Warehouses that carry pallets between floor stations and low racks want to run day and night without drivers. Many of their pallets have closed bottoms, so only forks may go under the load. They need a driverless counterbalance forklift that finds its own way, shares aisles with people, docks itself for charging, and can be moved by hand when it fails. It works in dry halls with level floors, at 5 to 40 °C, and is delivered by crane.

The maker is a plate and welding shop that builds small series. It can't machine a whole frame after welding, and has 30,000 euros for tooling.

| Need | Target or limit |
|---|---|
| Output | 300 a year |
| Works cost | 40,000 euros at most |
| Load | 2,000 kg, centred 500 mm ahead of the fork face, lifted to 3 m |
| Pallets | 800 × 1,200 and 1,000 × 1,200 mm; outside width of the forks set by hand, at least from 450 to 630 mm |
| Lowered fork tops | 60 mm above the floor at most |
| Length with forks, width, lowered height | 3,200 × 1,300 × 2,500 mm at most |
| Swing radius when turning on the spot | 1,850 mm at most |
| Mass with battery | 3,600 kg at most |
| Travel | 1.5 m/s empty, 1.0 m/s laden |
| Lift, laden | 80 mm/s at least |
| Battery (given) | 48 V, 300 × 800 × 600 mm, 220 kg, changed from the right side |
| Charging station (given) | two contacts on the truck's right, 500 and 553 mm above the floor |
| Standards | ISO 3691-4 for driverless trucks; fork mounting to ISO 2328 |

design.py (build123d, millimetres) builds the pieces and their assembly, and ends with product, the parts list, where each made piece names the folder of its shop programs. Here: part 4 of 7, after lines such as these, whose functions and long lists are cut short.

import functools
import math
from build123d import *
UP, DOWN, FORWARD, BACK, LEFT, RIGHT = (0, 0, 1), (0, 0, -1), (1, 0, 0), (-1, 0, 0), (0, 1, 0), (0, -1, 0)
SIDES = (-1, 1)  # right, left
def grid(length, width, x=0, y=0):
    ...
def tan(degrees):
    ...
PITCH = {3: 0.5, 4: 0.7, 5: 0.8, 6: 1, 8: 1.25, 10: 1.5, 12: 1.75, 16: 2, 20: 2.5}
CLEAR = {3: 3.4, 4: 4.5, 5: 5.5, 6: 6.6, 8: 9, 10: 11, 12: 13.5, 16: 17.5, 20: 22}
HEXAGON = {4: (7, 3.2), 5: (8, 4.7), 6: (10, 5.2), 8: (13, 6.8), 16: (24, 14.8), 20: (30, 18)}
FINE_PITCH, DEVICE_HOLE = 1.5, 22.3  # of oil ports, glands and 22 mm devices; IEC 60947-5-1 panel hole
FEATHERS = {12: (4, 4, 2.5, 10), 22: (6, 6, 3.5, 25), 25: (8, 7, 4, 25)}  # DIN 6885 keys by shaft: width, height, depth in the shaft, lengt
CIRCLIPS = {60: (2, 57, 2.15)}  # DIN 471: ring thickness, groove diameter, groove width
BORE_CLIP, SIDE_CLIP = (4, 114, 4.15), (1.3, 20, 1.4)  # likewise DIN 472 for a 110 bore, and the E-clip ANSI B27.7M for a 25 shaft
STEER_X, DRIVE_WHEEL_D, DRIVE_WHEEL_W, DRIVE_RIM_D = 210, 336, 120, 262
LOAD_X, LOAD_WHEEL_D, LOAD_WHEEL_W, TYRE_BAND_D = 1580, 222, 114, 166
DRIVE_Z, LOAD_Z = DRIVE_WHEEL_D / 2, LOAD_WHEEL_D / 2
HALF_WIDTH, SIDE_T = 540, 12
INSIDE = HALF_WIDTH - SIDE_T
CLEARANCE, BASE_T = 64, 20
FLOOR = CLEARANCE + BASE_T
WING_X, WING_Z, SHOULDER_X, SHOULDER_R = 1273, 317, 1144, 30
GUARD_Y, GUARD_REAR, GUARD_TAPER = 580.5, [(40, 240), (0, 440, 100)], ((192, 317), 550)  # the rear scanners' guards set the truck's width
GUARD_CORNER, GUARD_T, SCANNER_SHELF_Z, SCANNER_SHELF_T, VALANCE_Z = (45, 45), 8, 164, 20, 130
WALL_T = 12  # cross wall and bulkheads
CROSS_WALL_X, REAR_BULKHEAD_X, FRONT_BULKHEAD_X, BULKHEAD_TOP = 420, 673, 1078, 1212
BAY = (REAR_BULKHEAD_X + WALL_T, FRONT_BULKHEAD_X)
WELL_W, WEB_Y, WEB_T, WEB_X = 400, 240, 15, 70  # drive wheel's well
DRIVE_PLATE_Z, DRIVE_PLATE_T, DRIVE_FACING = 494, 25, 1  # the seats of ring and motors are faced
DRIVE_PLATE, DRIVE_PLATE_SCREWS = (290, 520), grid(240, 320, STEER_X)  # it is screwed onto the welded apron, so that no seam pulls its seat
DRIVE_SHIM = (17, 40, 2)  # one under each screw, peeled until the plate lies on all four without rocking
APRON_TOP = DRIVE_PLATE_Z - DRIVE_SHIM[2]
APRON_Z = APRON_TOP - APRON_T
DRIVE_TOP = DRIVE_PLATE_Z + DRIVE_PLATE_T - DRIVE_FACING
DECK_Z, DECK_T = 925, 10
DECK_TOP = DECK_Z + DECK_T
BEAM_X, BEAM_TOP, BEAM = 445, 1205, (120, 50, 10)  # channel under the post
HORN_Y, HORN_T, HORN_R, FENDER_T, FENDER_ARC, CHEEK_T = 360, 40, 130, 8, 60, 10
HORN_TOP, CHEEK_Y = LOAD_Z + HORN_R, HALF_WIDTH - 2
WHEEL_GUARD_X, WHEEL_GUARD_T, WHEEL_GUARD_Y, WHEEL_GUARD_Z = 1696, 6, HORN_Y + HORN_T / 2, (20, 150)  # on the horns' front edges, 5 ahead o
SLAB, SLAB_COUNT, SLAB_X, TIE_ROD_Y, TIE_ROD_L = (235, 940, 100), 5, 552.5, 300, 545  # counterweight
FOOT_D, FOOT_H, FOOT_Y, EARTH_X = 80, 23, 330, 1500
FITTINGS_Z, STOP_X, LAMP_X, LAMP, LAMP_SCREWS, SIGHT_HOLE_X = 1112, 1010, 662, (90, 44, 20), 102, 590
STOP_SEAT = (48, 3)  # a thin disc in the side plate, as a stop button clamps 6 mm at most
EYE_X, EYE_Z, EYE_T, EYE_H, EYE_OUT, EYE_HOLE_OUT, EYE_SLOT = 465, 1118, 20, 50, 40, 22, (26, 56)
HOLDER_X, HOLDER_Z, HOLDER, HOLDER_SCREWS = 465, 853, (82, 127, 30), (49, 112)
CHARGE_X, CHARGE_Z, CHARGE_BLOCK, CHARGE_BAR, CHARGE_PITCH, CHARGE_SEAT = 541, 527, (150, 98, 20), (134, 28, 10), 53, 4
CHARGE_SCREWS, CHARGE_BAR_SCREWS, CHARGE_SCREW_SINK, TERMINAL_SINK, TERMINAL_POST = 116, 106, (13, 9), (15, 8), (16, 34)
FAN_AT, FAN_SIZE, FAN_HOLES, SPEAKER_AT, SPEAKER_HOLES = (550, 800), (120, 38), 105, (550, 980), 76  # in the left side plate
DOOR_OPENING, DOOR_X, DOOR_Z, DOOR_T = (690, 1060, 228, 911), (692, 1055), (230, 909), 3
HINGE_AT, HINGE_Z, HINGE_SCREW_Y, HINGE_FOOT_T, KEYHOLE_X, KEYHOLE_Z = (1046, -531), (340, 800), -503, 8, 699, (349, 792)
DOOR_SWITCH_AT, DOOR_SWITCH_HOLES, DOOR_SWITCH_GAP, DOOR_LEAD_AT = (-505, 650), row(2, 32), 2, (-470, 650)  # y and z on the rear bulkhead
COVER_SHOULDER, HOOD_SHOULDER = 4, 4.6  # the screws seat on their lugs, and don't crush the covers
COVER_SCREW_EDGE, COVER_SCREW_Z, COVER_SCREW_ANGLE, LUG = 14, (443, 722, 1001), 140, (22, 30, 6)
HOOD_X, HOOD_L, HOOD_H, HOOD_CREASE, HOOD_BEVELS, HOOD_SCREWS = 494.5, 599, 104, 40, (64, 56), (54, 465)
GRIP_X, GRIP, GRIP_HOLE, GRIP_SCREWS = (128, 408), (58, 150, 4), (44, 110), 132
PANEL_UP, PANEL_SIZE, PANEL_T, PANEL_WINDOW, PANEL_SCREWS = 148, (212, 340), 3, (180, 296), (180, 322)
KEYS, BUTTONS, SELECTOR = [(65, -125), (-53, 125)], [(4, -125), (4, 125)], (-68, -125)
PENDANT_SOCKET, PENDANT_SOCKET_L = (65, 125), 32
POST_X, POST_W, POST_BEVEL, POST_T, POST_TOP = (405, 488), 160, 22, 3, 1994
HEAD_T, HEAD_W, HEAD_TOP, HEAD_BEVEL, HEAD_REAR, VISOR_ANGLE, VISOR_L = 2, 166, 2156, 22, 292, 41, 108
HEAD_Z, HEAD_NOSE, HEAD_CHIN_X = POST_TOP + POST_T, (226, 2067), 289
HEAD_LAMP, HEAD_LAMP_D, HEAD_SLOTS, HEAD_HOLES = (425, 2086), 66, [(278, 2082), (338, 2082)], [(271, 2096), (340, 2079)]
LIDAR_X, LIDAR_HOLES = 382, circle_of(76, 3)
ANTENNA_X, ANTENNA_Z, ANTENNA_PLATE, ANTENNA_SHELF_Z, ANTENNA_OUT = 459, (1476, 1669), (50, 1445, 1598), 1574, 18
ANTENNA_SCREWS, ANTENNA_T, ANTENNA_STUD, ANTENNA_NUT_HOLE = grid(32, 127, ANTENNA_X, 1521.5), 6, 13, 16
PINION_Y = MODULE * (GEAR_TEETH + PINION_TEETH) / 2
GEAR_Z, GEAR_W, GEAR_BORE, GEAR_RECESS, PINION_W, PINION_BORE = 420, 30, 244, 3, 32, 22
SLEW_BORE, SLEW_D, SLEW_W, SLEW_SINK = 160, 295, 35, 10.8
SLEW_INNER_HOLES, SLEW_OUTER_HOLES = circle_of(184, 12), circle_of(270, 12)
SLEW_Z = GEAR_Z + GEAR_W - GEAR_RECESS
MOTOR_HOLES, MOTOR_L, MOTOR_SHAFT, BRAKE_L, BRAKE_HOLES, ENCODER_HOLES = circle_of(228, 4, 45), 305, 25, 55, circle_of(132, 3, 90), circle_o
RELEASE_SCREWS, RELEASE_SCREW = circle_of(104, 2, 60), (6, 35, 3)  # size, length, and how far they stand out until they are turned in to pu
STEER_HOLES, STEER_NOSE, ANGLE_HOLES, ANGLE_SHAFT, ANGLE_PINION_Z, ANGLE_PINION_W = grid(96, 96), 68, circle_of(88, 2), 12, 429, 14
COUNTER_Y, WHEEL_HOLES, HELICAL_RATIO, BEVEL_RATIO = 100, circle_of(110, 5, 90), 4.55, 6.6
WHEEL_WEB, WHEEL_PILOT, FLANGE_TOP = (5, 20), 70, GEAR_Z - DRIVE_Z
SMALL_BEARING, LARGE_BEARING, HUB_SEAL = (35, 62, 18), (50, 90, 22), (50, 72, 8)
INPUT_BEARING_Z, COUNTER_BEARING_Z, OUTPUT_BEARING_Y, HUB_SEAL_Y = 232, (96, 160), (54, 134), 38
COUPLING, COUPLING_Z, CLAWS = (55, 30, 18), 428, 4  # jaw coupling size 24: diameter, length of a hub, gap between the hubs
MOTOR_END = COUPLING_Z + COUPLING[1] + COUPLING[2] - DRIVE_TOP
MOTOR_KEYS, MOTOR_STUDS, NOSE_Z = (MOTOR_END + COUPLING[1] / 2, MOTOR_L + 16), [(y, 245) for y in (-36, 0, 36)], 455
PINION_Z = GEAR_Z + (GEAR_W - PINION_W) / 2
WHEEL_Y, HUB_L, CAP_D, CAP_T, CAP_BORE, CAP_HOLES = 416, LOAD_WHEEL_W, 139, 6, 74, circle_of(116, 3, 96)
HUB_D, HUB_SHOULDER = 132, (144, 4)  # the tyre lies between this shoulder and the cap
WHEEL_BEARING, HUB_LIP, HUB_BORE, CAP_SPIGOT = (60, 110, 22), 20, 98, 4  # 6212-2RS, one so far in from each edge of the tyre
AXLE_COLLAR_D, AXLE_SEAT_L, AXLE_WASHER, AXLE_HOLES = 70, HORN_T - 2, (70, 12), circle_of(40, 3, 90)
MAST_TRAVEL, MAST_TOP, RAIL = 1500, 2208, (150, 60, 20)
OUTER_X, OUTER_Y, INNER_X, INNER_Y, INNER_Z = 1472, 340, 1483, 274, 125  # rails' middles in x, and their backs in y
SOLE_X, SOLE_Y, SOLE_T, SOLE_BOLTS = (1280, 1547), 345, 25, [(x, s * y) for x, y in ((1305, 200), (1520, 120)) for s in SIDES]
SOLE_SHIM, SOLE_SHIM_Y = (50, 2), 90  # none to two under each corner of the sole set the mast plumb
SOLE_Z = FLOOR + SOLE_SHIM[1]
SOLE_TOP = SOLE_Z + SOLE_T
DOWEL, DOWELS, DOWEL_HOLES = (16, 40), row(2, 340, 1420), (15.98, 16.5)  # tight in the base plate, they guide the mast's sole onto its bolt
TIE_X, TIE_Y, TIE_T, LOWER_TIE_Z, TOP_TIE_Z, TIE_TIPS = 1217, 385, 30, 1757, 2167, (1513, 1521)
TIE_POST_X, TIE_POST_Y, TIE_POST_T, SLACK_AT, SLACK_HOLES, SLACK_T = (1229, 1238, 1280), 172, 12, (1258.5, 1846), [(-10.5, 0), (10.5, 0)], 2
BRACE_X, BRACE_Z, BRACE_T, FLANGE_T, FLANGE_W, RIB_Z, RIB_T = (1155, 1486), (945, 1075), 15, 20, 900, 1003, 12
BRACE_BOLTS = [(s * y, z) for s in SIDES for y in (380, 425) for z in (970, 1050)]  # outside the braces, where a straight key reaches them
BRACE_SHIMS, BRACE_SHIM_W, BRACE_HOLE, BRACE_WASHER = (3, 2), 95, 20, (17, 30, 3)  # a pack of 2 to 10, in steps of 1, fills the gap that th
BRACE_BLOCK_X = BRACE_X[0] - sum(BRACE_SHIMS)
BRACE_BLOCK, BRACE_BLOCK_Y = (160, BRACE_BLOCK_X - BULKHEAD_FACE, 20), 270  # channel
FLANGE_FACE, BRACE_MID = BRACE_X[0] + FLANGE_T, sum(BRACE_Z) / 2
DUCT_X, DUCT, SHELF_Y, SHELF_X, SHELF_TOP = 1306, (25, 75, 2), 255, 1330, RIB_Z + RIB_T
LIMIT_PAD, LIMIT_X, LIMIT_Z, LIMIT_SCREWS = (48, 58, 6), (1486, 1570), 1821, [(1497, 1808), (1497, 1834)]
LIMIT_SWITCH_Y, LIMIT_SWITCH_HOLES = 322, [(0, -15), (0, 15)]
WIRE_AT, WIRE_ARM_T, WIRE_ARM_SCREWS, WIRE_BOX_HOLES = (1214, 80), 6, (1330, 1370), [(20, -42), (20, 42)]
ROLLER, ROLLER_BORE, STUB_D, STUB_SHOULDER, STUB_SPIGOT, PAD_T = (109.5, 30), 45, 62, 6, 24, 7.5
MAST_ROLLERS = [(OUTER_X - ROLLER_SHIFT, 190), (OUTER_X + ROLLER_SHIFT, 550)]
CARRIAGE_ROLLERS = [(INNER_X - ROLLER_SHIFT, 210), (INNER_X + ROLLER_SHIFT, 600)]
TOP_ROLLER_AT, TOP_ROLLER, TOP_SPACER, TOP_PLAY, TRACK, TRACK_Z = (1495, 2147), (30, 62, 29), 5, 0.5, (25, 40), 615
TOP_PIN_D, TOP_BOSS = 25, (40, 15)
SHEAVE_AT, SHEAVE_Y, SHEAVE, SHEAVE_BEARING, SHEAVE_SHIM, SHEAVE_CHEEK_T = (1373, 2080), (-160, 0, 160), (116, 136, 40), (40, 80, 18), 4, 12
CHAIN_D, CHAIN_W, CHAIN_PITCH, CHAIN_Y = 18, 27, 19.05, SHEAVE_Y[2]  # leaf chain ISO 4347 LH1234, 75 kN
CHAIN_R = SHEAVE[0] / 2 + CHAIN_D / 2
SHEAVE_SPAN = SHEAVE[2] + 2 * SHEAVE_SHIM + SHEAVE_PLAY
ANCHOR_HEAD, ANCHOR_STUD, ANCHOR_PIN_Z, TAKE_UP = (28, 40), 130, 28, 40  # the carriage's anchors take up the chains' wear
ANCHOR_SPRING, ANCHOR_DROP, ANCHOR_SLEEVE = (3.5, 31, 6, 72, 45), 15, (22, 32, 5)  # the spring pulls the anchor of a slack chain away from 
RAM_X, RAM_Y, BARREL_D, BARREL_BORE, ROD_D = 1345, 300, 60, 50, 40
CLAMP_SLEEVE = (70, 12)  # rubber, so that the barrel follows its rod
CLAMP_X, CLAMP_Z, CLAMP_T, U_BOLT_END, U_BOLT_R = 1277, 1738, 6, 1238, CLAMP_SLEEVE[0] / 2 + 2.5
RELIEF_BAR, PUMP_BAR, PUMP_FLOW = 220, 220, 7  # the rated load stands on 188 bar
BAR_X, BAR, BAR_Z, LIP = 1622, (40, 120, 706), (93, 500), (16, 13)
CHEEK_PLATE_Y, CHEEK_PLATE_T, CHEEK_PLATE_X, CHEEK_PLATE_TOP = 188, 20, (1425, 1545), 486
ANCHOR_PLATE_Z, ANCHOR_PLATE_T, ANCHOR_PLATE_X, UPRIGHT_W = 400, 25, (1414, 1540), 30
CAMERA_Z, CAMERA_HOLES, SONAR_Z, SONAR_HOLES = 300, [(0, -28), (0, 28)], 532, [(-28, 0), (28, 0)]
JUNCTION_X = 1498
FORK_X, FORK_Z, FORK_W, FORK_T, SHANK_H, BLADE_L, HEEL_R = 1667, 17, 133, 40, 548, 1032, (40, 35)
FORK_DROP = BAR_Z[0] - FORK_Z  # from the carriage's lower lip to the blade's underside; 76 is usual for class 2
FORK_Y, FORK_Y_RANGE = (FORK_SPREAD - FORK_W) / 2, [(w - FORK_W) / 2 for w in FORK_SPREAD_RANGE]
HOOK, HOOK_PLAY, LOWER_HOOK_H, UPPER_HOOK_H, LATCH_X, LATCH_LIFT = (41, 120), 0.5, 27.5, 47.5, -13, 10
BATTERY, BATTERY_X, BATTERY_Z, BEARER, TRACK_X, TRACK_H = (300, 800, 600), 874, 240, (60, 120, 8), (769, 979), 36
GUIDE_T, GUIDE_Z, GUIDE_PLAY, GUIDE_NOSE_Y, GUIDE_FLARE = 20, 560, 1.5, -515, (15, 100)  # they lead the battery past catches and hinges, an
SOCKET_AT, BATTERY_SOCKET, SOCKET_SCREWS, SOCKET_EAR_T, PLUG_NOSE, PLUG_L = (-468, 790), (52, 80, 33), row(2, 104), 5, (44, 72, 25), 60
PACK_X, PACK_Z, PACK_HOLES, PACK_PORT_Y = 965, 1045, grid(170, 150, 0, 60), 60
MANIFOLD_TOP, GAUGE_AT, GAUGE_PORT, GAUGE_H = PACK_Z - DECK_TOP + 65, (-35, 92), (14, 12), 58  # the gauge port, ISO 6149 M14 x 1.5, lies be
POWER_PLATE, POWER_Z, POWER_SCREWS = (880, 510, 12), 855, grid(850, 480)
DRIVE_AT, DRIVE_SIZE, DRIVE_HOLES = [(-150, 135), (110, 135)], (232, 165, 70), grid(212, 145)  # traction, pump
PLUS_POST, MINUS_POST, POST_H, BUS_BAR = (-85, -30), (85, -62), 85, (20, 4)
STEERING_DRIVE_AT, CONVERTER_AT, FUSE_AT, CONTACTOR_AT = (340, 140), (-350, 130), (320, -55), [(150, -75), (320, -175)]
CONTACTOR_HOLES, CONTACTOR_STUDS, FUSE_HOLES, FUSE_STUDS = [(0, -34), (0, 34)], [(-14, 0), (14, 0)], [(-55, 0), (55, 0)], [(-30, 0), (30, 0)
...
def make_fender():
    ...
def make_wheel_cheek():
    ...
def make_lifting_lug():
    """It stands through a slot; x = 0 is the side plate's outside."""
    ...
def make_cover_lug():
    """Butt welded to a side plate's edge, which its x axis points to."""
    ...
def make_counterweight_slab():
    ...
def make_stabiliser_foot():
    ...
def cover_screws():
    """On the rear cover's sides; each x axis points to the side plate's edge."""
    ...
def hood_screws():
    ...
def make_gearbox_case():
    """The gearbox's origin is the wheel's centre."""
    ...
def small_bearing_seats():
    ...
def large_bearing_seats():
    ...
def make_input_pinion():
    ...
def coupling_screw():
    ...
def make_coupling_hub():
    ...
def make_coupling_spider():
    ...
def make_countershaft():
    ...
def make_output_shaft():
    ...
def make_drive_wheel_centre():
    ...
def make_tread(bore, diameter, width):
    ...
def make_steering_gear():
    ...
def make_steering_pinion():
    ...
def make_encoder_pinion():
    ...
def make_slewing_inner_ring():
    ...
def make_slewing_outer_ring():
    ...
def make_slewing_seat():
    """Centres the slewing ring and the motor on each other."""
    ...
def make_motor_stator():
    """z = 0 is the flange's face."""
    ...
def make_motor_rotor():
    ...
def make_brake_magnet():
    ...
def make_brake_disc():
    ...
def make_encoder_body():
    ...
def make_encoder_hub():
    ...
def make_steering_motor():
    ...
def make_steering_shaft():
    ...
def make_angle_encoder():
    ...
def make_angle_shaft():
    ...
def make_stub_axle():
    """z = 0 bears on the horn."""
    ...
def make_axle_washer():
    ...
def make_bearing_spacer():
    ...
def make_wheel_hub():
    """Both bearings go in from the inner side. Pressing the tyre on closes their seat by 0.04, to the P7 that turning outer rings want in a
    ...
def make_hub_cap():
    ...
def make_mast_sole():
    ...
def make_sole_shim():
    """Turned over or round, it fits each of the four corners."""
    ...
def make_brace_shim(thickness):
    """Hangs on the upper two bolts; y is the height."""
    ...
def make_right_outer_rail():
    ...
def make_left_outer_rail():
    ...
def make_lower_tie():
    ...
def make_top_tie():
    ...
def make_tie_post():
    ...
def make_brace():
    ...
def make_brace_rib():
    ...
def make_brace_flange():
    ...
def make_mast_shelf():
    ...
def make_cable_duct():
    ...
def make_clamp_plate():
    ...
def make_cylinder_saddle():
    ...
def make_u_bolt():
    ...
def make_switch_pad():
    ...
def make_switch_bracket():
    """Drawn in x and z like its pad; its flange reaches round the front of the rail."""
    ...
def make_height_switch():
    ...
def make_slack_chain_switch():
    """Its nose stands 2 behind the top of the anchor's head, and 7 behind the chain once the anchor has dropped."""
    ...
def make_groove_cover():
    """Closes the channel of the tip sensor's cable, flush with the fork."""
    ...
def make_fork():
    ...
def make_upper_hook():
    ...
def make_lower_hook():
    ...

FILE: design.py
def make_power_pack():
    """Tank, manifold and motor lie along y; the pressure port faces forward."""
    axis = PACK_Z - DECK_TOP
    with BuildPart() as pack:
        block(-96, 96, PACK_PORT_Y - 90, PACK_PORT_Y + 90, 0, 6, 8)
        block(-65, 65, PACK_PORT_Y - 50, PACK_PORT_Y + 50, 6, MANIFOLD_TOP, 5)
        block(-95, 95, -450, -32, 0, 180, 20)
        turned((0, -32), (128, -32), (128, 110), (140, 110), (140, 415, 12), (0, 415), places=[Pos(0, 0, axis) * ACROSS])
        rounds(36, axis, axis + 90, [Pos(0, -380)])  # filler and breather
        rounds(38, axis, axis + 115, [Pos(25, PACK_PORT_Y)])  # lowering valve
        rounds(8, axis, axis + 88, [Pos(0, y) for y in PUMP_STUDS])
        rounds(22, 0, 85, [at(0, PACK_PORT_Y, axis, FORWARD)])
        drilled(CLEAR[8], 6, spots(HERE, PACK_HOLES, 6))
        drilled(GAUGE_PORT[0], GAUGE_PORT[1] + 2, [Pos(*GAUGE_AT, MANIFOLD_TOP)])
    return pack.part


def make_pressure_transducer():
    with BuildPart() as transducer:
        rounds(GAUGE_PORT[0], -GAUGE_PORT[1], 0)
        hexagon(22, 0, 10)
        turned((0, 10), (21, 10), (21, GAUGE_H - SOCKET_H, 2), (12, GAUGE_H - SOCKET_H), (12, GAUGE_H), (0, GAUGE_H))
    return transducer.part


def ears(unit):
    return [(0, s * (unit[1] / 2 + 7)) for s in SIDES]


def make_boxed_unit(unit, screw=4):
    length, width, height, sockets = unit
    with BuildPart() as box:
        block(-length / 2, length / 2, -width / 2, width / 2, 0, height, 4)
        block(-length / 4, length / 4, -width / 2 - 13, width / 2 + 13, 0, 3, 4)
        rounds(12, height, height + SOCKET_H, spots(HERE, sockets))
        drilled(CLEAR[screw], 3, spots(HERE, ears(unit), 3))
    return box.part


def make_power_plate():
    length, height, thickness = POWER_PLATE
    with BuildPart() as plate:
        with BuildSketch():
            RectangleRounded(length, height, 10)
            holes(CLEAR[8], POWER_SCREWS)
            holes(6, screws_of([Pos(*p) for p in DRIVE_AT], DRIVE_HOLES))
            holes(5, screws_of([Pos(*p) for p in CONTACTOR_AT], CONTACTOR_HOLES) + screws_of([Pos(*FUSE_AT)], FUSE_HOLES) + screws_of([Pos(*p) for p in BRANCH_AT], BRANCH_HOLES))
            holes(4, screws_of([Pos(*STEERING_DRIVE_AT)], ears(STEERING_DRIVE)) + screws_of([Pos(*CONVERTER_AT)], ears(CONVERTER)) + screws_of([Pos(*PRECHARGE_AT)], ears(PRECHARGE)))
        extrude(amount=thickness)
    return plate.part


def make_motor_drive():
    length, width, height = DRIVE_SIZE
    with BuildPart() as drive:
        block(-length / 2, length / 2, -width / 2, width / 2, 0, 10, 5)
        block(17 - length / 2, length / 2 - 17, 4 - width / 2, width / 2 - 4, 10, height, 6)
        rounds(20, height, POST_H, spots(HERE, [PLUS_POST, MINUS_POST, *PHASE_POSTS]))
        rounds(12, height, height + SOCKET_H, spots(HERE, DRIVE_SOCKETS))
        drilled(8, 16, spots(HERE, [PLUS_POST, MINUS_POST], POST_H))
        drilled(CLEAR[6], 10, spots(HERE, DRIVE_HOLES, 10))
    return drive.part


def make_bus_bar():
    width, thickness = BUS_BAR
    span = DRIVE_AT[1][0] - DRIVE_AT[0][0]
    with BuildPart() as bar:
        with BuildSketch():
            add(oblong(-12, span + 12, -width / 2, width / 2, 3))
            holes(CLEAR[8], [(0, 0), (span, 0)])
        extrude(amount=thickness)
    return bar.part


def make_contactor():
    with BuildPart() as contactor:
        block(-14, 14, -41, 41, 0, 6, 5)
        turned((0, 0), (54, 0), (54, 62, 4), (0, 62))
        rounds(8, 62, 76, spots(HERE, CONTACTOR_STUDS))
        drilled(CLEAR[5], 6, spots(HERE, CONTACTOR_HOLES, 6))
    return contactor.part


def make_fuse():
    with BuildPart() as fuse:
        block(-63, 63, -16, 16, 0, 6, 4)
        block(-44, 44, -16, 16, 6, 26, 3)
        block(-14, 14, -11, 11, 26, 36, 2)
        rounds(8, 26, 44, spots(HERE, FUSE_STUDS))
        drilled(CLEAR[5], 6, spots(HERE, FUSE_HOLES, 6))
    return fuse.part


def make_branch_fuse():
    with BuildPart() as fuse:
        block(-38, 38, -12, 12, 0, 6, 4)
        block(-22, 22, -12, 12, 6, 20, 3)
        block(-7, 7, -7, 7, 20, 26, 2)
        rounds(5, 20, 32, spots(HERE, BRANCH_STUDS))
        drilled(CLEAR[5], 6, spots(HERE, BRANCH_HOLES, 6))
    return fuse.part


def make_control_tray():
    """A channel with a foot at each end; z = 0 is its top. The long flanges end 1 above the deck."""
    (width, length), end, bend = TRAY, TRAY_SCREWS[-1][1] + 13, 2 * TRAY_T
    half = [(end, TRAY_T - TRAY_H), (length / 2, TRAY_T - TRAY_H), (length / 2, 0)]
    edge, run = width / 2 - bend, length / 2 - 2 * bend
    with BuildPart() as tray:
        extrude(Plane.YZ * bent_strip([(-y, z) for y, z in half] + half[::-1], TRAY_T), edge - TRAY_T, both=True)
        block(-edge, edge, -run, run, -TRAY_T, 0)
        for s in SIDES:
            flange = fold(Plane.XY.offset(-TRAY_T), (s * edge, s * run), (s * edge, -s * run), -90, TRAY_T)
            extrude(flange * oblong(0, 2 * run, 0, TRAY_H - 1 - bend), TRAY_T, dir=flange.z_dir)
        drilled(CLEAR[5], TRAY_T, spots(HERE, TRAY_SCREWS, TRAY_T - TRAY_H))
        drilled(3, TRAY_T, [place for unit, y in TRAY_UNITS for place in spots(Pos(0, y), ears(unit))])
        drilled(4.2, TRAY_T, spots(Pos(0, BOARD_Y), BOARD_HOLES))
    return tray.part


def make_output_board():
    length, width, thickness = BOARD
    with BuildPart() as board:
        with BuildSketch():
            Rectangle(length, width)
            holes(3.2, BOARD_HOLES)
        extrude(amount=thickness)
    return board.part


def make_scanner_body():
    """It looks along x; z = 0 is its base."""
    with BuildPart() as body:
        extrude(outline(*symmetric((-44, 53, 8), (4, 53, 8), (36, 16, 10))), 36, dir=UP)
        turned((0, 36), (68, 36), (68, 43), (62, 46), (0, 46))
        rounds(12, 44, -SCANNER_PLUG[0], [at(0, 0, SCANNER_PLUG[2], BACK)])
        block(35.5, 36, -10, 10, 10, 26, mode=Mode.SUBTRACT)  # display
        drilled(5, 12, spots(OVER, SCANNER_HOLES))
    return body.part


def make_scanner_window():
    with BuildPart() as hood:
        turned((0, 46), (56, 46), (68, 76), (72, 76), (72, 80), (0, 80))
    return hood.part


# ---------------------------------------------------------------- parts list
# Screws and nuts are locked: with medium thread locker on metal, with a dry patch next to plastics. Screws of M10 and over are class 10.9.

PIECES, PLACES = {}, {}
S235, S355, C45, CROMO, SHEET = "mild steel S235", "structural steel S355", "steel C45", "alloy steel 42CrMo4", "steel DC01"
STEEL_DENSITY, RUBBER_DENSITY = 7.85e-3, 1.2e-3  # grams a cubic millimetre
BLACK, GREY, BARE, ZINC, MOULDED = "#262626 paint", "#9a9d9d plastic", "steel", "zinc steel", "#1c1c1c plastic"


def copies(name, part, places, entry):
    PIECES[name], PLACES[name] = entry, places
    return [place * part for place in places]


def made(name, part, places, material=S355, finish=BLACK, **words):
    return copies(name, part, places, {"folder": name.lower().replace(" ", "_"), "material": material, "finish": finish, **words})


def bought(name, part, places, sold_as, grams, finish=MOULDED, material="steel", **words):
    return copies(name, part, places, {"bought": sold_as, "finish": finish, "material": material, "grams": grams, **words})


def standard(name, part, places, sold_as):
    return copies(name, part, places, {"bought": sold_as, "finish": "blackened steel"})


def cap_screws(name, size, length, places):
    return standard(name, make_cap_screw(size, length), places, f"ISO4762 M{size}x{length}")


def button_screws(name, size, length, places):
    return standard(name, make_button_screw(size, length), places, f"ISO7380 M{size}x{length}")


def sunk_screws(name, size, length, places):
    return standard(name, make_sunk_screw(size, length), places, f"ISO10642 M{size}x{length}")


def shoulder_screws(name, shoulder, places):
    thread = threads(5, 7, [Pos(0, 0, -shoulder)], male=True)
    return bought(name, make_shoulder_screw(shoulder), places, f"button head screw M5 x 7 with a shoulder 6 x {shoulder}", 3.5, "blackened steel", threads=thread)


def nuts(name, size, places):
    return standard(name, make_nut(size), places, f"ISO4032 M{size}")


def circlips(name, shaft, places):
    (thickness, floor, width), clip = CIRCLIPS[shaft], make_circlip(shaft)
    return bought(name, clip, places, f"shaft circlip DIN 471 {shaft} x {thickness}, groove {floor} x {width}", round(clip.volume * STEEL_DENSITY, 1), "blackened steel", "spring steel", flexible=True)


def steel_grams(part):
    return round(part.volume * STEEL_DENSITY)


def keys(name, shaft, places):
    (width, height, _, length), key = FEATHERS[shaft], make_key(shaft)
    return bought(name, key, places, f"parallel key DIN 6885 A {width} x {height} x {length}", round(key.volume * STEEL_DENSITY, 1), BARE)


def grommets(name, hole, wall, places):
    grommet = make_grommet(hole, wall)
    return bought(name, grommet, places, f"rubber grommet for a {hole} mm hole, {hole} x {hole - 4}, {wall} mm panel", round(grommet.volume * RUBBER_DENSITY, 1), "black rubber", "rubber", flexible=True)


def edge_trim(name, opening, wall, x):
    trim, length = make_edge_trim(opening, wall), oblong(*opening).wire().length
    return bought(name, trim, [crosswise(x)], f"rubber edge protector for {wall} mm plate, cut to {length:.0f} mm", round(trim.volume * RUBBER_DENSITY), "black rubber", "rubber", flexible=True)


def threads(size, depth, places, pitch=None, male=False):
    ends = lambda place, z: [round(v, 3) for v in (place * Pos(0, 0, z)).position]
    return [{"male": male, "d": size, "pitch": pitch or PITCH[size], "from": ends(place, 0), "to": ends(place, -depth)} for place in places]


def lifted(places, z):
    return [place * Pos(0, 0, z) for place in places]


def turned_over(places, z=0):
    return [place * Pos(0, 0, z) * OVER for place in places]


def each_of(places, points, z=0):
    return [spot for place in places for spot in spots(place, points, z)]


def pair(x, y, z):
    return [Pos(x, s * y, z) for s in SIDES]


def facing_in(x, y, z):
    """Right and left; each y axis points to the truck's middle."""
    return [Pos(x, s * y, z) * Rot(0, 0, 90 + 90 * s) for s in SIDES]


def on_both(x, y, z):
    return [outward(s, x, y, z) for s in SIDES]


# ---------------------------------------------------------------- cables


def cable(diameter, finish, *course):
    """Laid through corners, which are rounded. A body's name, or a radius, stands before the corners that it holds for."""
    body, radius, corners = "frame", BEND_RATIO * diameter, []
    for item in course:
        if isinstance(item, str):
            body = item
        elif isinstance(item, (int, float)):
            radius = item
        else:
            corners.append((body, Vector(item), radius))
    legs = [(b[1] - a[1]).normalized() for a, b in zip(corners, corners[1:])]
    points = [(*corners[0][:2], legs[0])]
    for (body, corner, radius), before, after in zip(corners[1:], legs, legs[1:]):
        half = before.get_angle(after) / 2
        points.append((body, corner - before * radius * tan(half), before))
        if half > 30:
            points.append((body, corner + (after - before).normalized() * radius * (1 / math.cos(math.radians(half)) - 1), (before + after).normalized()))
        points.append((body, corner + after * radius * tan(half), after))
    points.append((*corners[-1][:2], legs[-1]))
    apart = [point for point, last in zip(points, [None] + points) if not last or (point[1] - last[1]).length > 0.5]
    return {"d": diameter, "finish": finish, "through": [[body, [round(v, 2) for v in point], [round(v, 4) for v in heading]] for body, point, heading in apart]}


def spot(place, x, y, z):
    return (place * Pos(x, y, z)).position


def leaving(place, x, y, z, length):
    """A terminal, and a corner straight out from it."""
    return [spot(place, x, y, z), spot(place, x, y, z + length)]


def reaching(place, x, y, z, length):
    return leaving(place, x, y, z, length)[::-1]


def socket(unit, k):
    return (*unit[3][k], unit[2] + SOCKET_H)


def rising(terminal, z, x=None):
    """Up from a socket on the control tray, and from there along the truck to x."""
    return [terminal, (terminal.X, terminal.Y, z)] + [(x, terminal.Y, z)] * bool(x)


# ---------------------------------------------------------------- order of assembly


def every(*names):
    """All copies of the named pieces; a copy's own name stands for itself."""
    return [copy for name in names for copy in ([f"{name}-{k + 1}" for k in range(len(PLACES[name]))] if name in PLACES else [name])]


def share(k, parts, *names):
    """The k-th of so many equal shares of each piece's copies: the right side's, or one roller's."""
    return [copy for name in names for size in [len(PLACES[name]) // parts] for copy in every(name)[k * size:(k + 1) * size]]


def joined(kind, host, *guests):
    """Shares each guest's copies out among the host's."""
    hosts = every(*host) if isinstance(host, list) else every(host)
    return [[copy, hosts[k * len(hosts) // len(every(guest))], kind] for guest in guests for k, copy in enumerate(every(guest))]


def put(way, travel, *names):
    """One step for each name; a list goes in as one."""
    return [{"put": every(*name) if isinstance(name, list) else every(name), "from": list(way), "travel": travel} for name in names]


def via(path, *names):
    """As put, along several straight moves, which are given from the place outward."""
    return [{"put": every(*name) if isinstance(name, list) else every(name), "path": [list(move) for move in path]} for name in names]


def from_sides(travel, *names):
    return [step for name in names for k, s in enumerate(SIDES) for step in put((0, s * math.copysign(1, travel), 0), abs(travel), share(k, 2, name))]


def along_axis(travel, *names):
    """Each copy comes along its own z axis, as a screw does."""
    steps = []
    for name in names:
        ways = {}
        for copy in every(name):
            piece, number = copy.rsplit("-", 1)
            way = Plane(PLACES[piece][int(number) - 1]).z_dir * math.copysign(1, travel)
            ways.setdefault(tuple(round(v, 4) + 0.0 for v in way), []).append(copy)
        steps += [{"put": group, "from": list(way), "travel": abs(travel)} for way, group in ways.items()]
    return steps


def start(*names):
    return [{"put": every(*names)}]


def group(name, steps, *path):
    """Built aside, then brought in along a path, which is given from its place outward."""
    return [{"group": name, "steps": steps}] + via(path, "@" + name)


def way(direction, distance):
    return tuple(round(v, 2) for v in Vector(direction) * distance)


def hinge(name, on, place, axis=LEFT, **words):
    return {"name": name, "type": "hinge", "on": on, "moves": name, "at": [round(v, 3) for v in place.position], "axis": list(axis), **words}


def slide(name, on, place, axis, ends, **words):
    return {**hinge(name, on, place, axis), "type": "slide", "range": list(ends), **words}


if __name__ == "__main__":
    SIDE_PLATES, OUTER_RAILS, INNER_RAILS = ([f"Right {name}", f"Left {name}"] for name in ("side plate", "outer rail", "inner rail"))
    GEARBOX, STEER_AXIS = Pos(STEER_X, 0, DRIVE_Z), Pos(STEER_X, 0, 0)
    MOTOR, STEER_MOTOR, ANGLE_ENCODER = (Pos(STEER_X, y, DRIVE_TOP) for y in (0, -PINION_Y, PINION_Y))
    BRAKE, ENCODER = lifted([MOTOR], MOTOR_L) + lifted([MOTOR], MOTOR_L + BRAKE_L)
    COUPLING_HUBS = [STEER_AXIS * Pos(0, 0, COUPLING_Z), MOTOR * Pos(0, 0, MOTOR_END + COUPLING[1]) * OVER]
    QUARTER = Rot(0, 0, 90)
    PINION, ANGLE_PINION = Pos(STEER_X, -PINION_Y, PINION_Z) * QUARTER, Pos(STEER_X, PINION_Y, ANGLE_PINION_Z) * QUARTER
    AXLES, HUBS = on_both(LOAD_X, HORN_Y + HORN_T, LOAD_Z), on_both(LOAD_X, WHEEL_Y, LOAD_Z)
    WHEEL_BEARINGS = [hub * Pos(0, 0, z) for hub in HUBS for z in (HUB_LIP, HUB_L - HUB_LIP - WHEEL_BEARING[2])]
    MAST_STUBS = [outward(s, x, INNER_Y, z) for s in SIDES for x, z in MAST_ROLLERS]
    CARRIAGE_STUBS = [outward(s, x, CHEEK_PLATE_Y + CHEEK_PLATE_T, z) for s in SIDES for x, z in CARRIAGE_ROLLERS]
    STUBS = MAST_STUBS + CARRIAGE_STUBS
    TOP_PINS = on_both(TOP_ROLLER_AT[0], OUTER_Y + TOP_BOSS[1], TOP_ROLLER_AT[1])
    TOP_ROLLERS = lifted(TOP_PINS, -TOP_BOSS[1] - RAIL[2] - TOP_SPACER - TOP_ROLLER[2])
    TOP_CLIPS = [place * Pos(0, 0, -TOP_PLAY - SIDE_CLIP[0]) * Rot(0, 0, -90 * s) for s, place in zip(SIDES, TOP_ROLLERS)]
    SHEAVES = [at(SHEAVE_AT[0], y, SHEAVE_AT[1], RIGHT if y > 0 else LEFT) for y in SHEAVE_Y]  # each pin's head faces a wide gap
    SHEAVE_BEARINGS = [place * Pos(0, 0, z) for place in SHEAVES for z in (-SHEAVE[2] / 2, SHEAVE_SHIM / 2)]
    PIN_SEAT = SHEAVE_SPAN / 2 + SHEAVE_CHEEK_T
    ANCHOR_SEATS = pair(SHEAVE_AT[0] - CHAIN_R, CHAIN_Y, LOWER_TIE_Z + TIE_T) + pair(SHEAVE_AT[0] + CHAIN_R, CHAIN_Y, ANCHOR_PLATE_Z + ANCHOR_PLATE_T)
    ANCHORS = lifted(ANCHOR_SEATS[:2], ANCHOR_DROP) + lifted(ANCHOR_SEATS[2:], HEXAGON[16][1] + TAKE_UP)
    SLEEVES = lifted(ANCHOR_SEATS[:2], -TIE_T)
    SLEEVE_ENDS = turned_over(SLEEVES, -ANCHOR_SPRING[4] - ANCHOR_SLEEVE[2])
    TENSION = Pos(SHEAVE_AT[0] + CABLE_R, 0, ANCHOR_PLATE_Z)
    TIE_TOP = LOWER_TIE_Z + TIE_T
    RAMS = facing_in(RAM_X, RAM_Y, 0)
    FORKS = pair(FORK_X, FORK_Y, FORK_Z)
    TIPS, LATCHES = each_of(FORKS, [(BLADE_L, 0)]), pair(FORK_X + LATCH_X, FORK_Y, BAR_Z[1] + UPPER_HOOK_H)
    DOOR_FACE, HINGES = lengthwise(-HALF_WIDTH), [Pos(*HINGE_AT, z) for z in HINGE_Z]
    DOOR_LOCKS = [at(KEYHOLE_X, DOOR_T - HALF_WIDTH, z, LEFT, UP) for z in KEYHOLE_Z]
    DOOR_SWITCH, INLET = (at(BAY[0], y, z, FORWARD) for y, z in (DOOR_SWITCH_AT, SOCKET_AT))
    VALANCES = [at(GUARD_TAPER[0][0], s * GUARD_Y, 0, tuple(valance_run(s).cross(Vector(UP)).normalized()), valance_run(s)) * Pos(0, 0, -GUARD_T * (s < 0)) for s in SIDES]
    SOLE_SHIMS = [Pos(x, 0, SOLE_Z - SOLE_SHIM[1] / 2) * Rot(180 * (y < 0), 180 * (x > RAM_X), 0) * Pos(0, 0, -SOLE_SHIM[1] / 2) for x, y in SOLE_BOLTS]

    BRACE_PACKS = [Pos(0, s * (BRACE_BOLTS[-1][0] + BRACE_BOLTS[-3][0]) / 2, 0) * crosswise(BRACE_BLOCK_X) for s in SIDES]
    STUD_FEET, PENDANT = spots(HERE, LEVELLING_STUDS, SOLE_TOP), PANEL * Pos(*PENDANT_SOCKET)
    CHARGER = outward(-1, CHARGE_X, HALF_WIDTH, CHARGE_Z)
    CHARGE_BARS = spots(CHARGER, [(0, s * CHARGE_PITCH / 2) for s in SIDES], CHARGE_BLOCK[2] - CHARGE_SEAT)
    TERMINALS = turned_over(CHARGE_BARS, -TERMINAL_POST[1])
    CHARGER_SEATS = spots(CHARGER, [(s * CHARGE_SCREWS / 2, 0) for s in SIDES], CHARGE_BLOCK[2] - CHARGE_SCREW_SINK[1])
    HOLDER_PLACE = outward(-1, HOLDER_X, HALF_WIDTH, HOLDER_Z)
    STOPS, LAMPS = (on_both(x, HALF_WIDTH, FITTINGS_Z) for x in (STOP_X, LAMP_X))
    FAN, SPEAKER = (at(x, INSIDE, z, RIGHT) for x, z in (FAN_AT, SPEAKER_AT))
    SHACKLES = [at(EYE_X, s * (HALF_WIDTH + EYE_HOLE_OUT), EYE_Z, BACK, RIGHT) for s in SIDES]
    HOOD_SEATS, GRIPS = [HOOD * place for place in hood_screws()], spots(HOOD, [(x, 0) for x in GRIP_X], HOOD_H)
    GRIP_SEATS, PANEL_SEATS = each_of(GRIPS, [(0, s * GRIP_SCREWS / 2) for s in SIDES]), spots(PANEL, grid(*PANEL_SCREWS))
    DEVICES = spots(PANEL, [*KEYS, *BUTTONS, SELECTOR])
    LIDAR, HEAD_LAMPS = Pos(LIDAR_X, 0, HEAD_TOP), on_both(HEAD_LAMP[0], HEAD_W / 2, HEAD_LAMP[1])
    CHIN_WAY = Vector(HEAD_NOSE[0] - HEAD_CHIN_X, 0, HEAD_NOSE[1] - HEAD_Z)
    ANTENNAS = [at(ANTENNA_X, s * (POST_W / 2 + ANTENNA_T), ANTENNA_Z[0], (0, s, 0), (-s, 0, 0)) for s in SIDES]
    DRIVES, CONTACTORS, BRANCHES = (spots(POWER, points) for points in (DRIVE_AT, CONTACTOR_AT, BRANCH_AT))
    FUSE, STEERING_BOX, CONVERTER_BOX, PRECHARGE_BOX = spots(POWER, [FUSE_AT, STEERING_DRIVE_AT, CONVERTER_AT, PRECHARGE_AT])
    NAVIGATOR_BOX, SAFETY_BOX, SWITCH_BOX, RADIO_BOX = spots(TRAY_TOP, [(0, y) for _, y in TRAY_UNITS])
    BOARD_PLACE = TRAY_TOP * Pos(0, BOARD_Y, STANDOFF_H - TRAY_T)
    JUNCTION = Pos(JUNCTION_X, 0, ANCHOR_PLATE_Z + ANCHOR_PLATE_T)
    PALLET_CAMERA, SONAR = (crosswise(BAR_X) * Pos(0, z) for z in (CAMERA_Z, SONAR_Z))
    PACK, TEE, WIRE_BOX = Pos(PACK_X, 0, DECK_TOP), Pos(RAM_X, 0, SOLE_TOP), Pos(*WIRE_AT, SHELF_TOP)
    TRACKS = [Pos(x, 0, BATTERY_Z - TRACK_H) for x in TRACK_X]
    SLACK_FACES = [at(SLACK_AT[0], s * (TIE_POST_Y - SLACK_T), SLACK_AT[1], (0, -s, 0)) for s in SIDES]
    HEIGHT_SWITCH = at(LIMIT_X[1] - 3, -LIMIT_SWITCH_Y, LIMIT_Z, BACK)
    PLUG, GAUGE = INLET * Pos(0, 0, BATTERY_SOCKET[2]), PACK * Pos(*GAUGE_AT, MANIFOLD_TOP)
    M22 = lambda length: threads(22, length, [HERE], FINE_PITCH, male=True)
    REDUCER = f"helical-bevel wheel gearbox {HELICAL_RATIO * BEVEL_RATIO:.0f}:1, 1500 N m, oil filled"
    TRACTION_MOTOR, TRACTION_BRAKE = "induction motor 48 V 4 kW 2600 rpm, 15 N m, 35 N m peak", "spring-applied brake 24 V 40 W, 32 N m, with two release screws"
    MOTOR_ENCODER, STEERING_MOTOR = "hollow-shaft safety encoder 24 V, 1024 lines, PL d, two outputs", "servo gear motor 48 V 0.4 kW, planetary 50:1, 60 N m, 165 N m peak"
    STEERING_ENCODER, SLEWING_RING = "absolute multiturn safety encoder 24 V, PL d, CANopen and SSI", f"crossed roller bearing with mounting holes {SLEW_BORE} x {SLEW_D} x {SLEW_W}, sealed"
    DRIVE_WHEEL, LOAD_TYRE = f"polyurethane drive wheel {DRIVE_WHEEL_D} x {DRIVE_WHEEL_W}, 2600 kg", f"press-on polyurethane tyre {LOAD_WHEEL_D} x {LOAD_WHEEL_W} x {HUB_D}, 2500 kg"
    BALL_6212, BALL_6208 = "ball bearing 6212-2RS C3 60 x 110 x 22", "ball bearing 6208-2RS 40 x 80 x 18"
    MAST_ROLLER, CAM_ROLLER = f"sealed mast roller bearing {ROLLER_BORE} x {ROLLER[0]} x {ROLLER[1]}", "sealed yoke roller bearing 30 x 62 x 29"
    LATCH, HINGE, LASER_SCANNER = "fork latch pin kit class 2, M16, pin 10 with its spring", "concealed weld-on hinge 60 mm", "safety laser scanner 24 V 4 W, 275 degrees"
    DOOR_LOCK = "weld-on quarter-turn cam lock with a detent at each end, for a 4 mm hexagon key"
    POWER_PACK = f"hydraulic power pack 48 V 3.5 kW, {PUMP_FLOW} L/min at {PUMP_BAR} bar, {RELIEF_BAR} bar relief, check and proportional lowering valves, 13 L tank"
    NAVIGATION_LIDAR, STOP_BUTTON = "navigation lidar 24 V 5 W, 360 degrees, 40 m", "emergency stop button 40 mm, latching, IEC 60947-5-5"
    SIDE_LAMP, CHAIN_ANCHOR = "amber LED marker lamp 24 V 2 W", "leaf chain ISO 4347 LH1234, 107 pitches, with anchors M16, pins and cotters"
    FORK_ARM = f"forged fork arm {FORK_W} x {FORK_T}, 1250 kg at 500, with ISO 2328 class 2 hooks, a drop of {FORK_DROP} and a covered cable channel"
    fork, upper_hook, lower_hook, groove_cover = make_fork(), make_upper_hook(), make_lower_hook(), make_groove_cover()

    assembly = Compound(children=[
        *made("Base plate", make_base_plate(), [Pos(0, 0, CLEARANCE)]),  # Base plate
        *made("Lower skirt", make_lower_skirt(), [HERE], S235),  # Lower skirt
        *made("Upper skirt", make_upper_skirt(), [HERE], S235),  # Upper skirt
        *made("Right scanner shelf", make_right_scanner_shelf(), [Pos(0, 0, SCANNER_SHELF_Z)], S235),  # Right scanner shelf
        *made("Left scanner shelf", make_left_scanner_shelf(), [Pos(0, 0, SCANNER_SHELF_Z)], S235),  # Left scanner shelf
        *made("Shelf valance", make_shelf_valance(), VALANCES, S235),  # Shelf valance
        *made("Corner guard", make_corner_guard(), [Pos(0, 0, CLEARANCE + GUARD_T) * OVER, Pos(0, 0, CLEARANCE)], S235),  # Corner guard
        *made("Front guard", make_front_guard(), [Pos(0, 0, CLEARANCE)]),  # Front guard
        *made("Right side plate", make_right_side_plate(), [lengthwise(-INSIDE)]),  # Right side plate
        *made("Left side plate", make_left_side_plate(), [lengthwise(HALF_WIDTH)]),  # Left side plate
        *made("Stop seat", make_stop_seat(), lifted(STOPS, -STOP_SEAT[1]), S235),  # Stop seat
        *made("Drive web", make_drive_web(), both_sides(WEB_Y, WEB_T)),  # Drive web
        *made("Cross wall", make_cross_wall(), [crosswise(CROSS_WALL_X)]),  # Cross wall
        *made("Drive apron", make_drive_apron(), [Pos(0, 0, APRON_Z)]),  # Drive apron
        *made("Rear bulkhead", make_rear_bulkhead(), [crosswise(REAR_BULKHEAD_X)]),  # Rear bulkhead
        *made("Front bulkhead", make_front_bulkhead(), [crosswise(FRONT_BULKHEAD_X)]),  # Front bulkhead
        *made("Deck", make_deck(), [Pos(0, 0, DECK_Z)]),  # Deck
        *made("Post beam", make_post_beam(), [at(BEAM_X, 0, BEAM_TOP, LEFT)]),  # Post beam
        *made("Brace block", make_brace_block(), [at(BRACE_BLOCK_X, s * BRACE_BLOCK_Y, BRACE_MID, (0, s, 0), (0, 0, -s)) for s in SIDES]),  # Brace block
        *made("Battery bearer", make_battery_bearer(), [at(x, 0, FLOOR + BEARER[1] / 2, RIGHT) for x in TRACK_X]),  # Battery bearer
        *made("Battery guide", make_battery_guide(), [Pos(0, 0, GUIDE_Z)], S235),  # Battery guide
        *made("Front battery guide", make_front_battery_guide(), [Pos(0, 0, GUIDE_Z)], S235),  # Front battery guide
        *made("Horn", make_horn(), both_sides(HORN_Y, HORN_T)),  # Horn
        *made("Horn wall", make_horn_wall(), [Pos(0, y, 0) * crosswise(WING_X - WALL_T) for y in (-INSIDE, HORN_Y + HORN_T)]),  # Horn wall
        *made("Wheel guard", make_wheel_guard(), [Pos(0, y, 0) * crosswise(WHEEL_GUARD_X) for y in (-CHEEK_Y, WHEEL_GUARD_Y)]),  # Wheel guard
        *made("Fender", make_fender(), both_sides(HORN_Y + HORN_T, CHEEK_Y - HORN_Y - HORN_T), S235),  # Fender
        *made("Wheel cheek", make_wheel_cheek(), both_sides(CHEEK_Y - CHEEK_T, CHEEK_T)),  # Wheel cheek
        *made("Lifting lug", make_lifting_lug(), [at(EYE_X - EYE_T / 2, s * HALF_WIDTH, EYE_Z, FORWARD, (0, s, 0)) for s in SIDES]),  # Lifting lug
        *made("Cover lug", make_cover_lug(), [place * Pos(0, 0, -depth - LUG[2]) for k in range(2) for places, depth in ((cover_screws()[4 * k:4 * k + 4], COVER_SHOULDER), (HOOD_SEATS[2 * k:2 * k + 2], HOOD_SHOULDER)) for place in places]),  # Cover lug
        *made("Counterweight slab", make_counterweight_slab(), [Pos(SLAB_X, 0, FLOOR + k * SLAB[2]) for k in range(SLAB_COUNT)], S235),  # Counterweight slab
        *standard("Tie rod", make_threaded_rod(20, TIE_ROD_L), pair(SLAB_X, TIE_ROD_Y, CLEARANCE + TIE_ROD_L), f"ROD M20x{TIE_ROD_L}"),  # Tie rod
        *nuts("Tie rod nut", 20, pair(SLAB_X, TIE_ROD_Y, FLOOR + SLAB_COUNT * SLAB[2])),  # Tie rod nut
        *made("Stabiliser foot", make_stabiliser_foot(), pair(STEER_X, FOOT_Y, CLEARANCE - FOOT_H), S355, ZINC),  # Stabiliser foot
        *cap_screws("Foot screw", 12, 40, pair(STEER_X, FOOT_Y, FLOOR)),  # Foot screw
        *cap_screws("Earthing screw", 6, 16, [Pos(EARTH_X, 0, CLEARANCE) * OVER]),  # Earthing screw
        *standard("Mast dowel", make_dowel(), spots(HERE, DOWELS, CLEARANCE + 2), f"ISO2338 {DOWEL[0]}x{DOWEL[1]}"),  # Mast dowel

        *bought("Drive shim", make_ring(*DRIVE_SHIM), spots(HERE, DRIVE_PLATE_SCREWS, APRON_TOP), "laminated shim ring 17 x 40 x 2, peelable in layers of 0.05", 16, BARE),  # Drive shim
        *made("Drive plate", make_drive_plate(), [Pos(0, 0, DRIVE_PLATE_Z)]),  # Drive plate
        *cap_screws("Drive plate screw", 16, 50, spots(HERE, DRIVE_PLATE_SCREWS, DRIVE_PLATE_Z + DRIVE_PLATE_T)),  # Drive plate screw
        *bought("Gearbox case", make_gearbox_case(), [GEARBOX], REDUCER, 42000, BLACK, "cast iron", threads=threads(10, 20, spots(HERE, SLEW_OUTER_HOLES, FLANGE_TOP))),  # Gearbox case
        *bought("Gearbox input pinion", make_input_pinion(), [GEARBOX], REDUCER, 670, BARE),  # Gearbox input pinion
        *bought("Gearbox countershaft", make_countershaft(), [GEARBOX * Pos(0, COUNTER_Y)], REDUCER, 5900, BARE),  # Gearbox countershaft
        *bought("Gearbox output shaft", make_output_shaft(), [GEARBOX], REDUCER, 6300, BARE, threads=threads(12, 15, turned_over(spots(ACROSS, WHEEL_HOLES), WHEEL_WEB[1]))),  # Gearbox output shaft
        *bought("Gearbox small bearing", make_ring(*SMALL_BEARING), [GEARBOX * seat for seat in small_bearing_seats()], REDUCER, 220, BARE),  # Gearbox small bearing
        *bought("Gearbox large bearing", make_ring(*LARGE_BEARING), [GEARBOX * seat for seat in large_bearing_seats()], REDUCER, 540, BARE),  # Gearbox large bearing
        *bought("Gearbox seal", make_lip_seal(*HUB_SEAL), [GEARBOX * ACROSS * Pos(0, 0, HUB_SEAL_Y)], REDUCER, 30, "black rubber", "rubber NBR"),  # Gearbox seal
        *bought("Drive wheel centre", make_drive_wheel_centre(), [GEARBOX * ACROSS], DRIVE_WHEEL, 12000, BLACK, "cast iron"),  # Drive wheel centre
        *bought("Drive tyre", make_tread(DRIVE_RIM_D, DRIVE_WHEEL_D, DRIVE_WHEEL_W), [GEARBOX * ACROSS * Pos(0, 0, -DRIVE_WHEEL_W / 2)], DRIVE_WHEEL, 5200, "black rubber", "polyurethane"),  # Drive tyre
        *cap_screws("Wheel screw", 12, 30, turned_over(spots(GEARBOX * ACROSS, WHEEL_HOLES), WHEEL_WEB[0])),  # Wheel screw
        *made("Steering gear", make_steering_gear(), [STEER_AXIS * Pos(0, 0, GEAR_Z)], CROMO, BARE),  # Steering gear
        *bought("Slewing inner ring", make_slewing_inner_ring(), [STEER_AXIS * Pos(0, 0, SLEW_Z)], SLEWING_RING, 4850, BARE, threads=threads(10, SLEW_W, spots(HERE, SLEW_INNER_HOLES, SLEW_W))),  # Slewing inner ring
        *bought("Slewing outer ring", make_slewing_outer_ring(), [STEER_AXIS * Pos(0, 0, SLEW_Z)], SLEWING_RING, 6550, BARE),  # Slewing outer ring
        *cap_screws("Steering gear screw", 10, 70, spots(STEER_AXIS, SLEW_OUTER_HOLES, SLEW_Z + SLEW_W - SLEW_SINK)),  # Steering gear screw
        *made("Slewing seat", make_slewing_seat(), [STEER_AXIS * Pos(0, 0, SLEW_Z + SLEW_W)], S355, BARE),  # Slewing seat
        *sunk_screws("Slewing ring screw", 10, 60, spots(MOTOR, SLEW_INNER_HOLES)),  # Slewing ring screw
        *bought("Traction motor stator", make_motor_stator(), [MOTOR], TRACTION_MOTOR, 31000, BLACK, threads=threads(6, 18, spots(HERE, BRAKE_HOLES, MOTOR_L))),  # Traction motor stator
        *bought("Traction motor rotor", make_motor_rotor(), [MOTOR], TRACTION_MOTOR, 14000, BARE),  # Traction motor rotor
        *keys("Motor key", MOTOR_SHAFT, [MOTOR * Pos(0, 0, z) for z in MOTOR_KEYS]),  # Motor key
        *keys("Gearbox key", MOTOR_SHAFT, lifted(COUPLING_HUBS[:1], COUPLING[1] / 2)),  # Gearbox key
        *bought("Coupling hub", make_coupling_hub(), COUPLING_HUBS, "steel hub of a jaw coupling size 24, bore 25 with keyway", 500, BARE, threads=threads(5, 11, [coupling_screw()])),  # Coupling hub
        *bought("Coupling spider", make_coupling_spider(), lifted(COUPLING_HUBS[:1], COUPLING[1]), "spider of a jaw coupling size 24, 98 Shore A, 60 N m", 20, "red plastic", "TPU"),  # Coupling spider
        *standard("Coupling screw", make_set_screw(5, 10), [hub * at(keyway_top(MOTOR_SHAFT) - 0.3 + 10, 0, COUPLING[1] / 2, FORWARD) for hub in COUPLING_HUBS], "ISO4026 M5x10"),  # Coupling screw
        *cap_screws("Motor screw", 10, 35, spots(MOTOR, MOTOR_HOLES, 14)),  # Motor screw
        *bought("Brake magnet", make_brake_magnet(), [BRAKE], TRACTION_BRAKE, 4600, ZINC, threads=threads(4, 10, spots(HERE, ENCODER_HOLES, BRAKE_L)) + threads(*RELEASE_SCREW[:2], spots(HERE, RELEASE_SCREWS, BRAKE_L))),  # Brake magnet
        *bought("Brake disc", make_brake_disc(), [BRAKE], TRACTION_BRAKE, 500, BARE),  # Brake disc
        *bought("Brake release screw", make_cap_screw(*RELEASE_SCREW[:2]), spots(BRAKE, RELEASE_SCREWS, BRAKE_L + RELEASE_SCREW[2]), TRACTION_BRAKE, 10, "red paint", threads=threads(6, 24, [Pos(0, 0, -11)], male=True)),  # Brake release screw
        *cap_screws("Brake screw", 6, 65, spots(BRAKE, BRAKE_HOLES, BRAKE_L)),  # Brake screw
        *bought("Motor encoder body", make_encoder_body(), [ENCODER], MOTOR_ENCODER, 220, material="aluminium"),  # Motor encoder body
        *bought("Motor encoder hub", make_encoder_hub(), [ENCODER], MOTOR_ENCODER, 40, BARE),  # Motor encoder hub
        *cap_screws("Motor encoder screw", 4, 10, spots(ENCODER, ENCODER_HOLES, 3)),  # Motor encoder screw
        *bought("Steering motor", make_steering_motor(), [STEER_MOTOR], STEERING_MOTOR, 5200, BLACK),  # Steering motor
        *bought("Steering motor shaft", make_steering_shaft(), [STEER_MOTOR * QUARTER], STEERING_MOTOR, 500, BARE, threads=threads(8, 19, [Pos(0, 0, PINION_Z - DRIVE_TOP + 0.5) * OVER])),  # Steering motor shaft
        *keys("Pinion key", PINION_BORE, lifted([PINION], PINION_W / 2)),  # Pinion key
        *made("Steering pinion", make_steering_pinion(), [PINION], "case-hardening steel 16MnCr5", BARE),  # Steering pinion
        *bought("Pinion washer", make_ring(CLEAR[8], 30, 3), [PINION * OVER], "shaft end washer 9 x 30 x 3", 15, ZINC),  # Pinion washer
        *cap_screws("Pinion screw", 8, 20, turned_over([PINION], -3)),  # Pinion screw
        *cap_screws("Steering motor screw", 6, 25, spots(STEER_MOTOR, STEER_HOLES, 10)),  # Steering motor screw
        *bought("Steering encoder", make_angle_encoder(), [ANGLE_ENCODER], STEERING_ENCODER, 900, material="aluminium"),  # Steering encoder
        *bought("Steering encoder shaft", make_angle_shaft(), [ANGLE_ENCODER * QUARTER], STEERING_ENCODER, 300, BARE, threads=threads(4, 11, [Pos(0, 0, ANGLE_PINION_Z - DRIVE_TOP + 0.5) * OVER])),  # Steering encoder shaft
        *keys("Encoder key", ANGLE_SHAFT, lifted([ANGLE_PINION], ANGLE_PINION_W / 2)),  # Encoder key
        *made("Encoder pinion", make_encoder_pinion(), [ANGLE_PINION], "acetal (POM)", "white plastic"),  # Encoder pinion
        *bought("Encoder pinion washer", make_ring(CLEAR[4], 20, 1.5), [ANGLE_PINION * OVER], "shaft end washer 4.5 x 20 x 1.5", 3.5, ZINC),  # Encoder pinion washer
        *cap_screws("Encoder pinion screw", 4, 10, turned_over([ANGLE_PINION], -1.5)),  # Encoder pinion screw
        *cap_screws("Steering encoder screw", 6, 20, spots(ANGLE_ENCODER, ANGLE_HOLES, 6)),  # Steering encoder screw

        *made("Stub axle", make_stub_axle(), AXLES, CROMO, "blackened steel"),  # Stub axle
        *made("Axle washer", make_axle_washer(), lifted(AXLES, -HORN_T - AXLE_WASHER[1]), S355, ZINC),  # Axle washer
        *cap_screws("Axle screw", 10, 30, turned_over(each_of(AXLES, AXLE_HOLES), -HORN_T - AXLE_WASHER[1])),  # Axle screw
        *bought("Wheel bearing inner ring", make_inner_ring(*WHEEL_BEARING), WHEEL_BEARINGS, BALL_6212, 380, "blackened steel"),  # Wheel bearing inner ring
        *bought("Wheel bearing outer ring", make_outer_ring(*WHEEL_BEARING), WHEEL_BEARINGS, BALL_6212, 410, "blackened steel"),  # Wheel bearing outer ring
        *made("Bearing spacer", make_bearing_spacer(), lifted(HUBS, HUB_LIP + WHEEL_BEARING[2]), S355, BARE),  # Bearing spacer
        *circlips("Axle circlip", WHEEL_BEARING[0], lifted(HUBS, HUB_L - HUB_LIP)),  # Axle circlip
        *bought("Hub circlip", make_bore_clip(), lifted(HUBS, HUB_LIP - BORE_CLIP[0]), "bore circlip DIN 472 110 x 4, groove 114 x 4.15", 72, "blackened steel", "spring steel"),  # Hub circlip
        *made("Wheel hub", make_wheel_hub(), HUBS, S355, "blackened steel"),  # Wheel hub
        *bought("Tyre band", make_ring(HUB_D, TYRE_BAND_D, LOAD_WHEEL_W), HUBS, LOAD_TYRE, 7100, BLACK),  # Tyre band
        *bought("Load tyre", make_tread(TYRE_BAND_D, LOAD_WHEEL_D, LOAD_WHEEL_W), HUBS, LOAD_TYRE, 2350, "#c6962d plastic", "polyurethane"),  # Load tyre
        *made("Hub cap", make_hub_cap(), lifted(HUBS, HUB_L), S355, "blackened steel"),  # Hub cap
        *sunk_screws("Hub cap screw", 5, 16, each_of(HUBS, CAP_HOLES, HUB_L + CAP_T)),  # Hub cap screw

        *made("Sole shim", make_sole_shim(), SOLE_SHIMS, SHEET, ZINC),  # Sole shim
        *made("Mast sole", make_mast_sole(), [Pos(0, 0, SOLE_Z)]),  # Mast sole
        *made("Right outer rail", make_right_outer_rail(), facing_in(OUTER_X, OUTER_Y, SOLE_TOP)[:1]),  # Right outer rail
        *made("Left outer rail", make_left_outer_rail(), facing_in(OUTER_X, OUTER_Y, SOLE_TOP)[1:]),  # Left outer rail
        *made("Lower tie", make_lower_tie(), [Pos(0, 0, LOWER_TIE_Z)]),  # Lower tie
        *made("Top tie", make_top_tie(), [Pos(0, 0, TOP_TIE_Z)]),  # Top tie
        *made("Tie post", make_tie_post(), both_sides(TIE_POST_Y, TIE_POST_T)),  # Tie post
        *made("Brace", make_brace(), both_sides(OUTER_Y, BRACE_T)),  # Brace
        *made("Brace rib", make_brace_rib(), [at(0, s * (OUTER_Y + BRACE_T), RIB_Z + RIB_T * (s < 0), (0, 0, s)) for s in SIDES]),  # Brace rib
        *made("Brace flange", make_brace_flange(), [crosswise(BRACE_X[0])]),  # Brace flange
        *made("Mast shelf", make_mast_shelf(), [Pos(0, 0, RIB_Z)]),  # Mast shelf
        *made("Cable duct", make_cable_duct(), [Pos(DUCT_X, 0, SHELF_TOP)], S235),  # Cable duct
        *made("Clamp plate", make_clamp_plate(), [Pos(0, s * RAM_Y, 0) * crosswise(CLAMP_X) for s in SIDES]),  # Clamp plate
        *made("Cylinder saddle", make_cylinder_saddle(), pair(RAM_X, RAM_Y, CLAMP_Z - CLAMP_T / 2)),  # Cylinder saddle
        *made("Switch pad", make_switch_pad(), [lengthwise(-OUTER_Y)]),  # Switch pad
        *cap_screws("Sole bolt", 20, 45, spots(HERE, SOLE_BOLTS, SOLE_TOP)),  # Sole bolt

        *made("Brace shim", make_brace_shim(BRACE_SHIMS[0]), BRACE_PACKS, SHEET, ZINC),  # Brace shim
        *made("Thin brace shim", make_brace_shim(BRACE_SHIMS[1]), lifted(BRACE_PACKS, BRACE_SHIMS[0]), SHEET, ZINC),  # Thin brace shim
        *standard("Brace washer", make_ring(*BRACE_WASHER), spots(crosswise(FLANGE_FACE), BRACE_BOLTS), "ISO7089 M16"),  # Brace washer
        *cap_screws("Brace bolt", 16, 50, spots(crosswise(FLANGE_FACE), BRACE_BOLTS, BRACE_WASHER[2])),  # Brace bolt
        *bought("U bolt", make_u_bolt(), pair(RAM_X, RAM_Y, CLAMP_Z), "long U-bolt M6 for 70 mm tube", 70, "blackened steel", threads=threads(6, 50, [at(U_BOLT_END - RAM_X, s * U_BOLT_R, 0, BACK) for s in SIDES], male=True)),  # U bolt
        *nuts("U bolt nut", 6, [at(CLAMP_X, s * RAM_Y + t * U_BOLT_R, CLAMP_Z, BACK) for s in SIDES for t in SIDES]),  # U bolt nut
        *bought("Clamp sleeve", make_ring(BARREL_D, *CLAMP_SLEEVE), lifted(RAMS, CLAMP_Z - CLAMP_SLEEVE[1] / 2), "rubber clamp insert 60 x 70 x 12", 15, "black rubber", "rubber NBR"),  # Clamp sleeve
        *made("Switch bracket", make_switch_bracket(), [lengthwise(-OUTER_Y - LIMIT_PAD[2])], SHEET),  # Switch bracket
        *button_screws("Switch bracket screw", 5, 8, spots(lengthwise(-OUTER_Y - LIMIT_PAD[2] - 3), LIMIT_SCREWS)),  # Switch bracket screw
        *bought("Height switch", make_height_switch(), [HEIGHT_SWITCH], "inductive switch 24 V, 8 mm range, side sensing", 90, material="PBT-GF30", threads=threads(4, 9, spots(OVER, LIMIT_SWITCH_HOLES))),  # Height switch
        *button_screws("Height switch screw", 4, 10, spots(HEIGHT_SWITCH * OVER, LIMIT_SWITCH_HOLES, 3)),  # Height switch screw
        *bought("Slack chain switch", make_slack_chain_switch(), [at(SLACK_AT[0], y, SLACK_AT[1], RIGHT) for y in (SLACK_T - TIE_POST_Y, TIE_POST_Y)], "inductive safety switch 24 V, 4 mm range", 130, material="PBT-GF30"),  # Slack chain switch
        *cap_screws("Slack switch screw", 5, 30, each_of(SLACK_FACES, SLACK_HOLES)),  # Slack switch screw
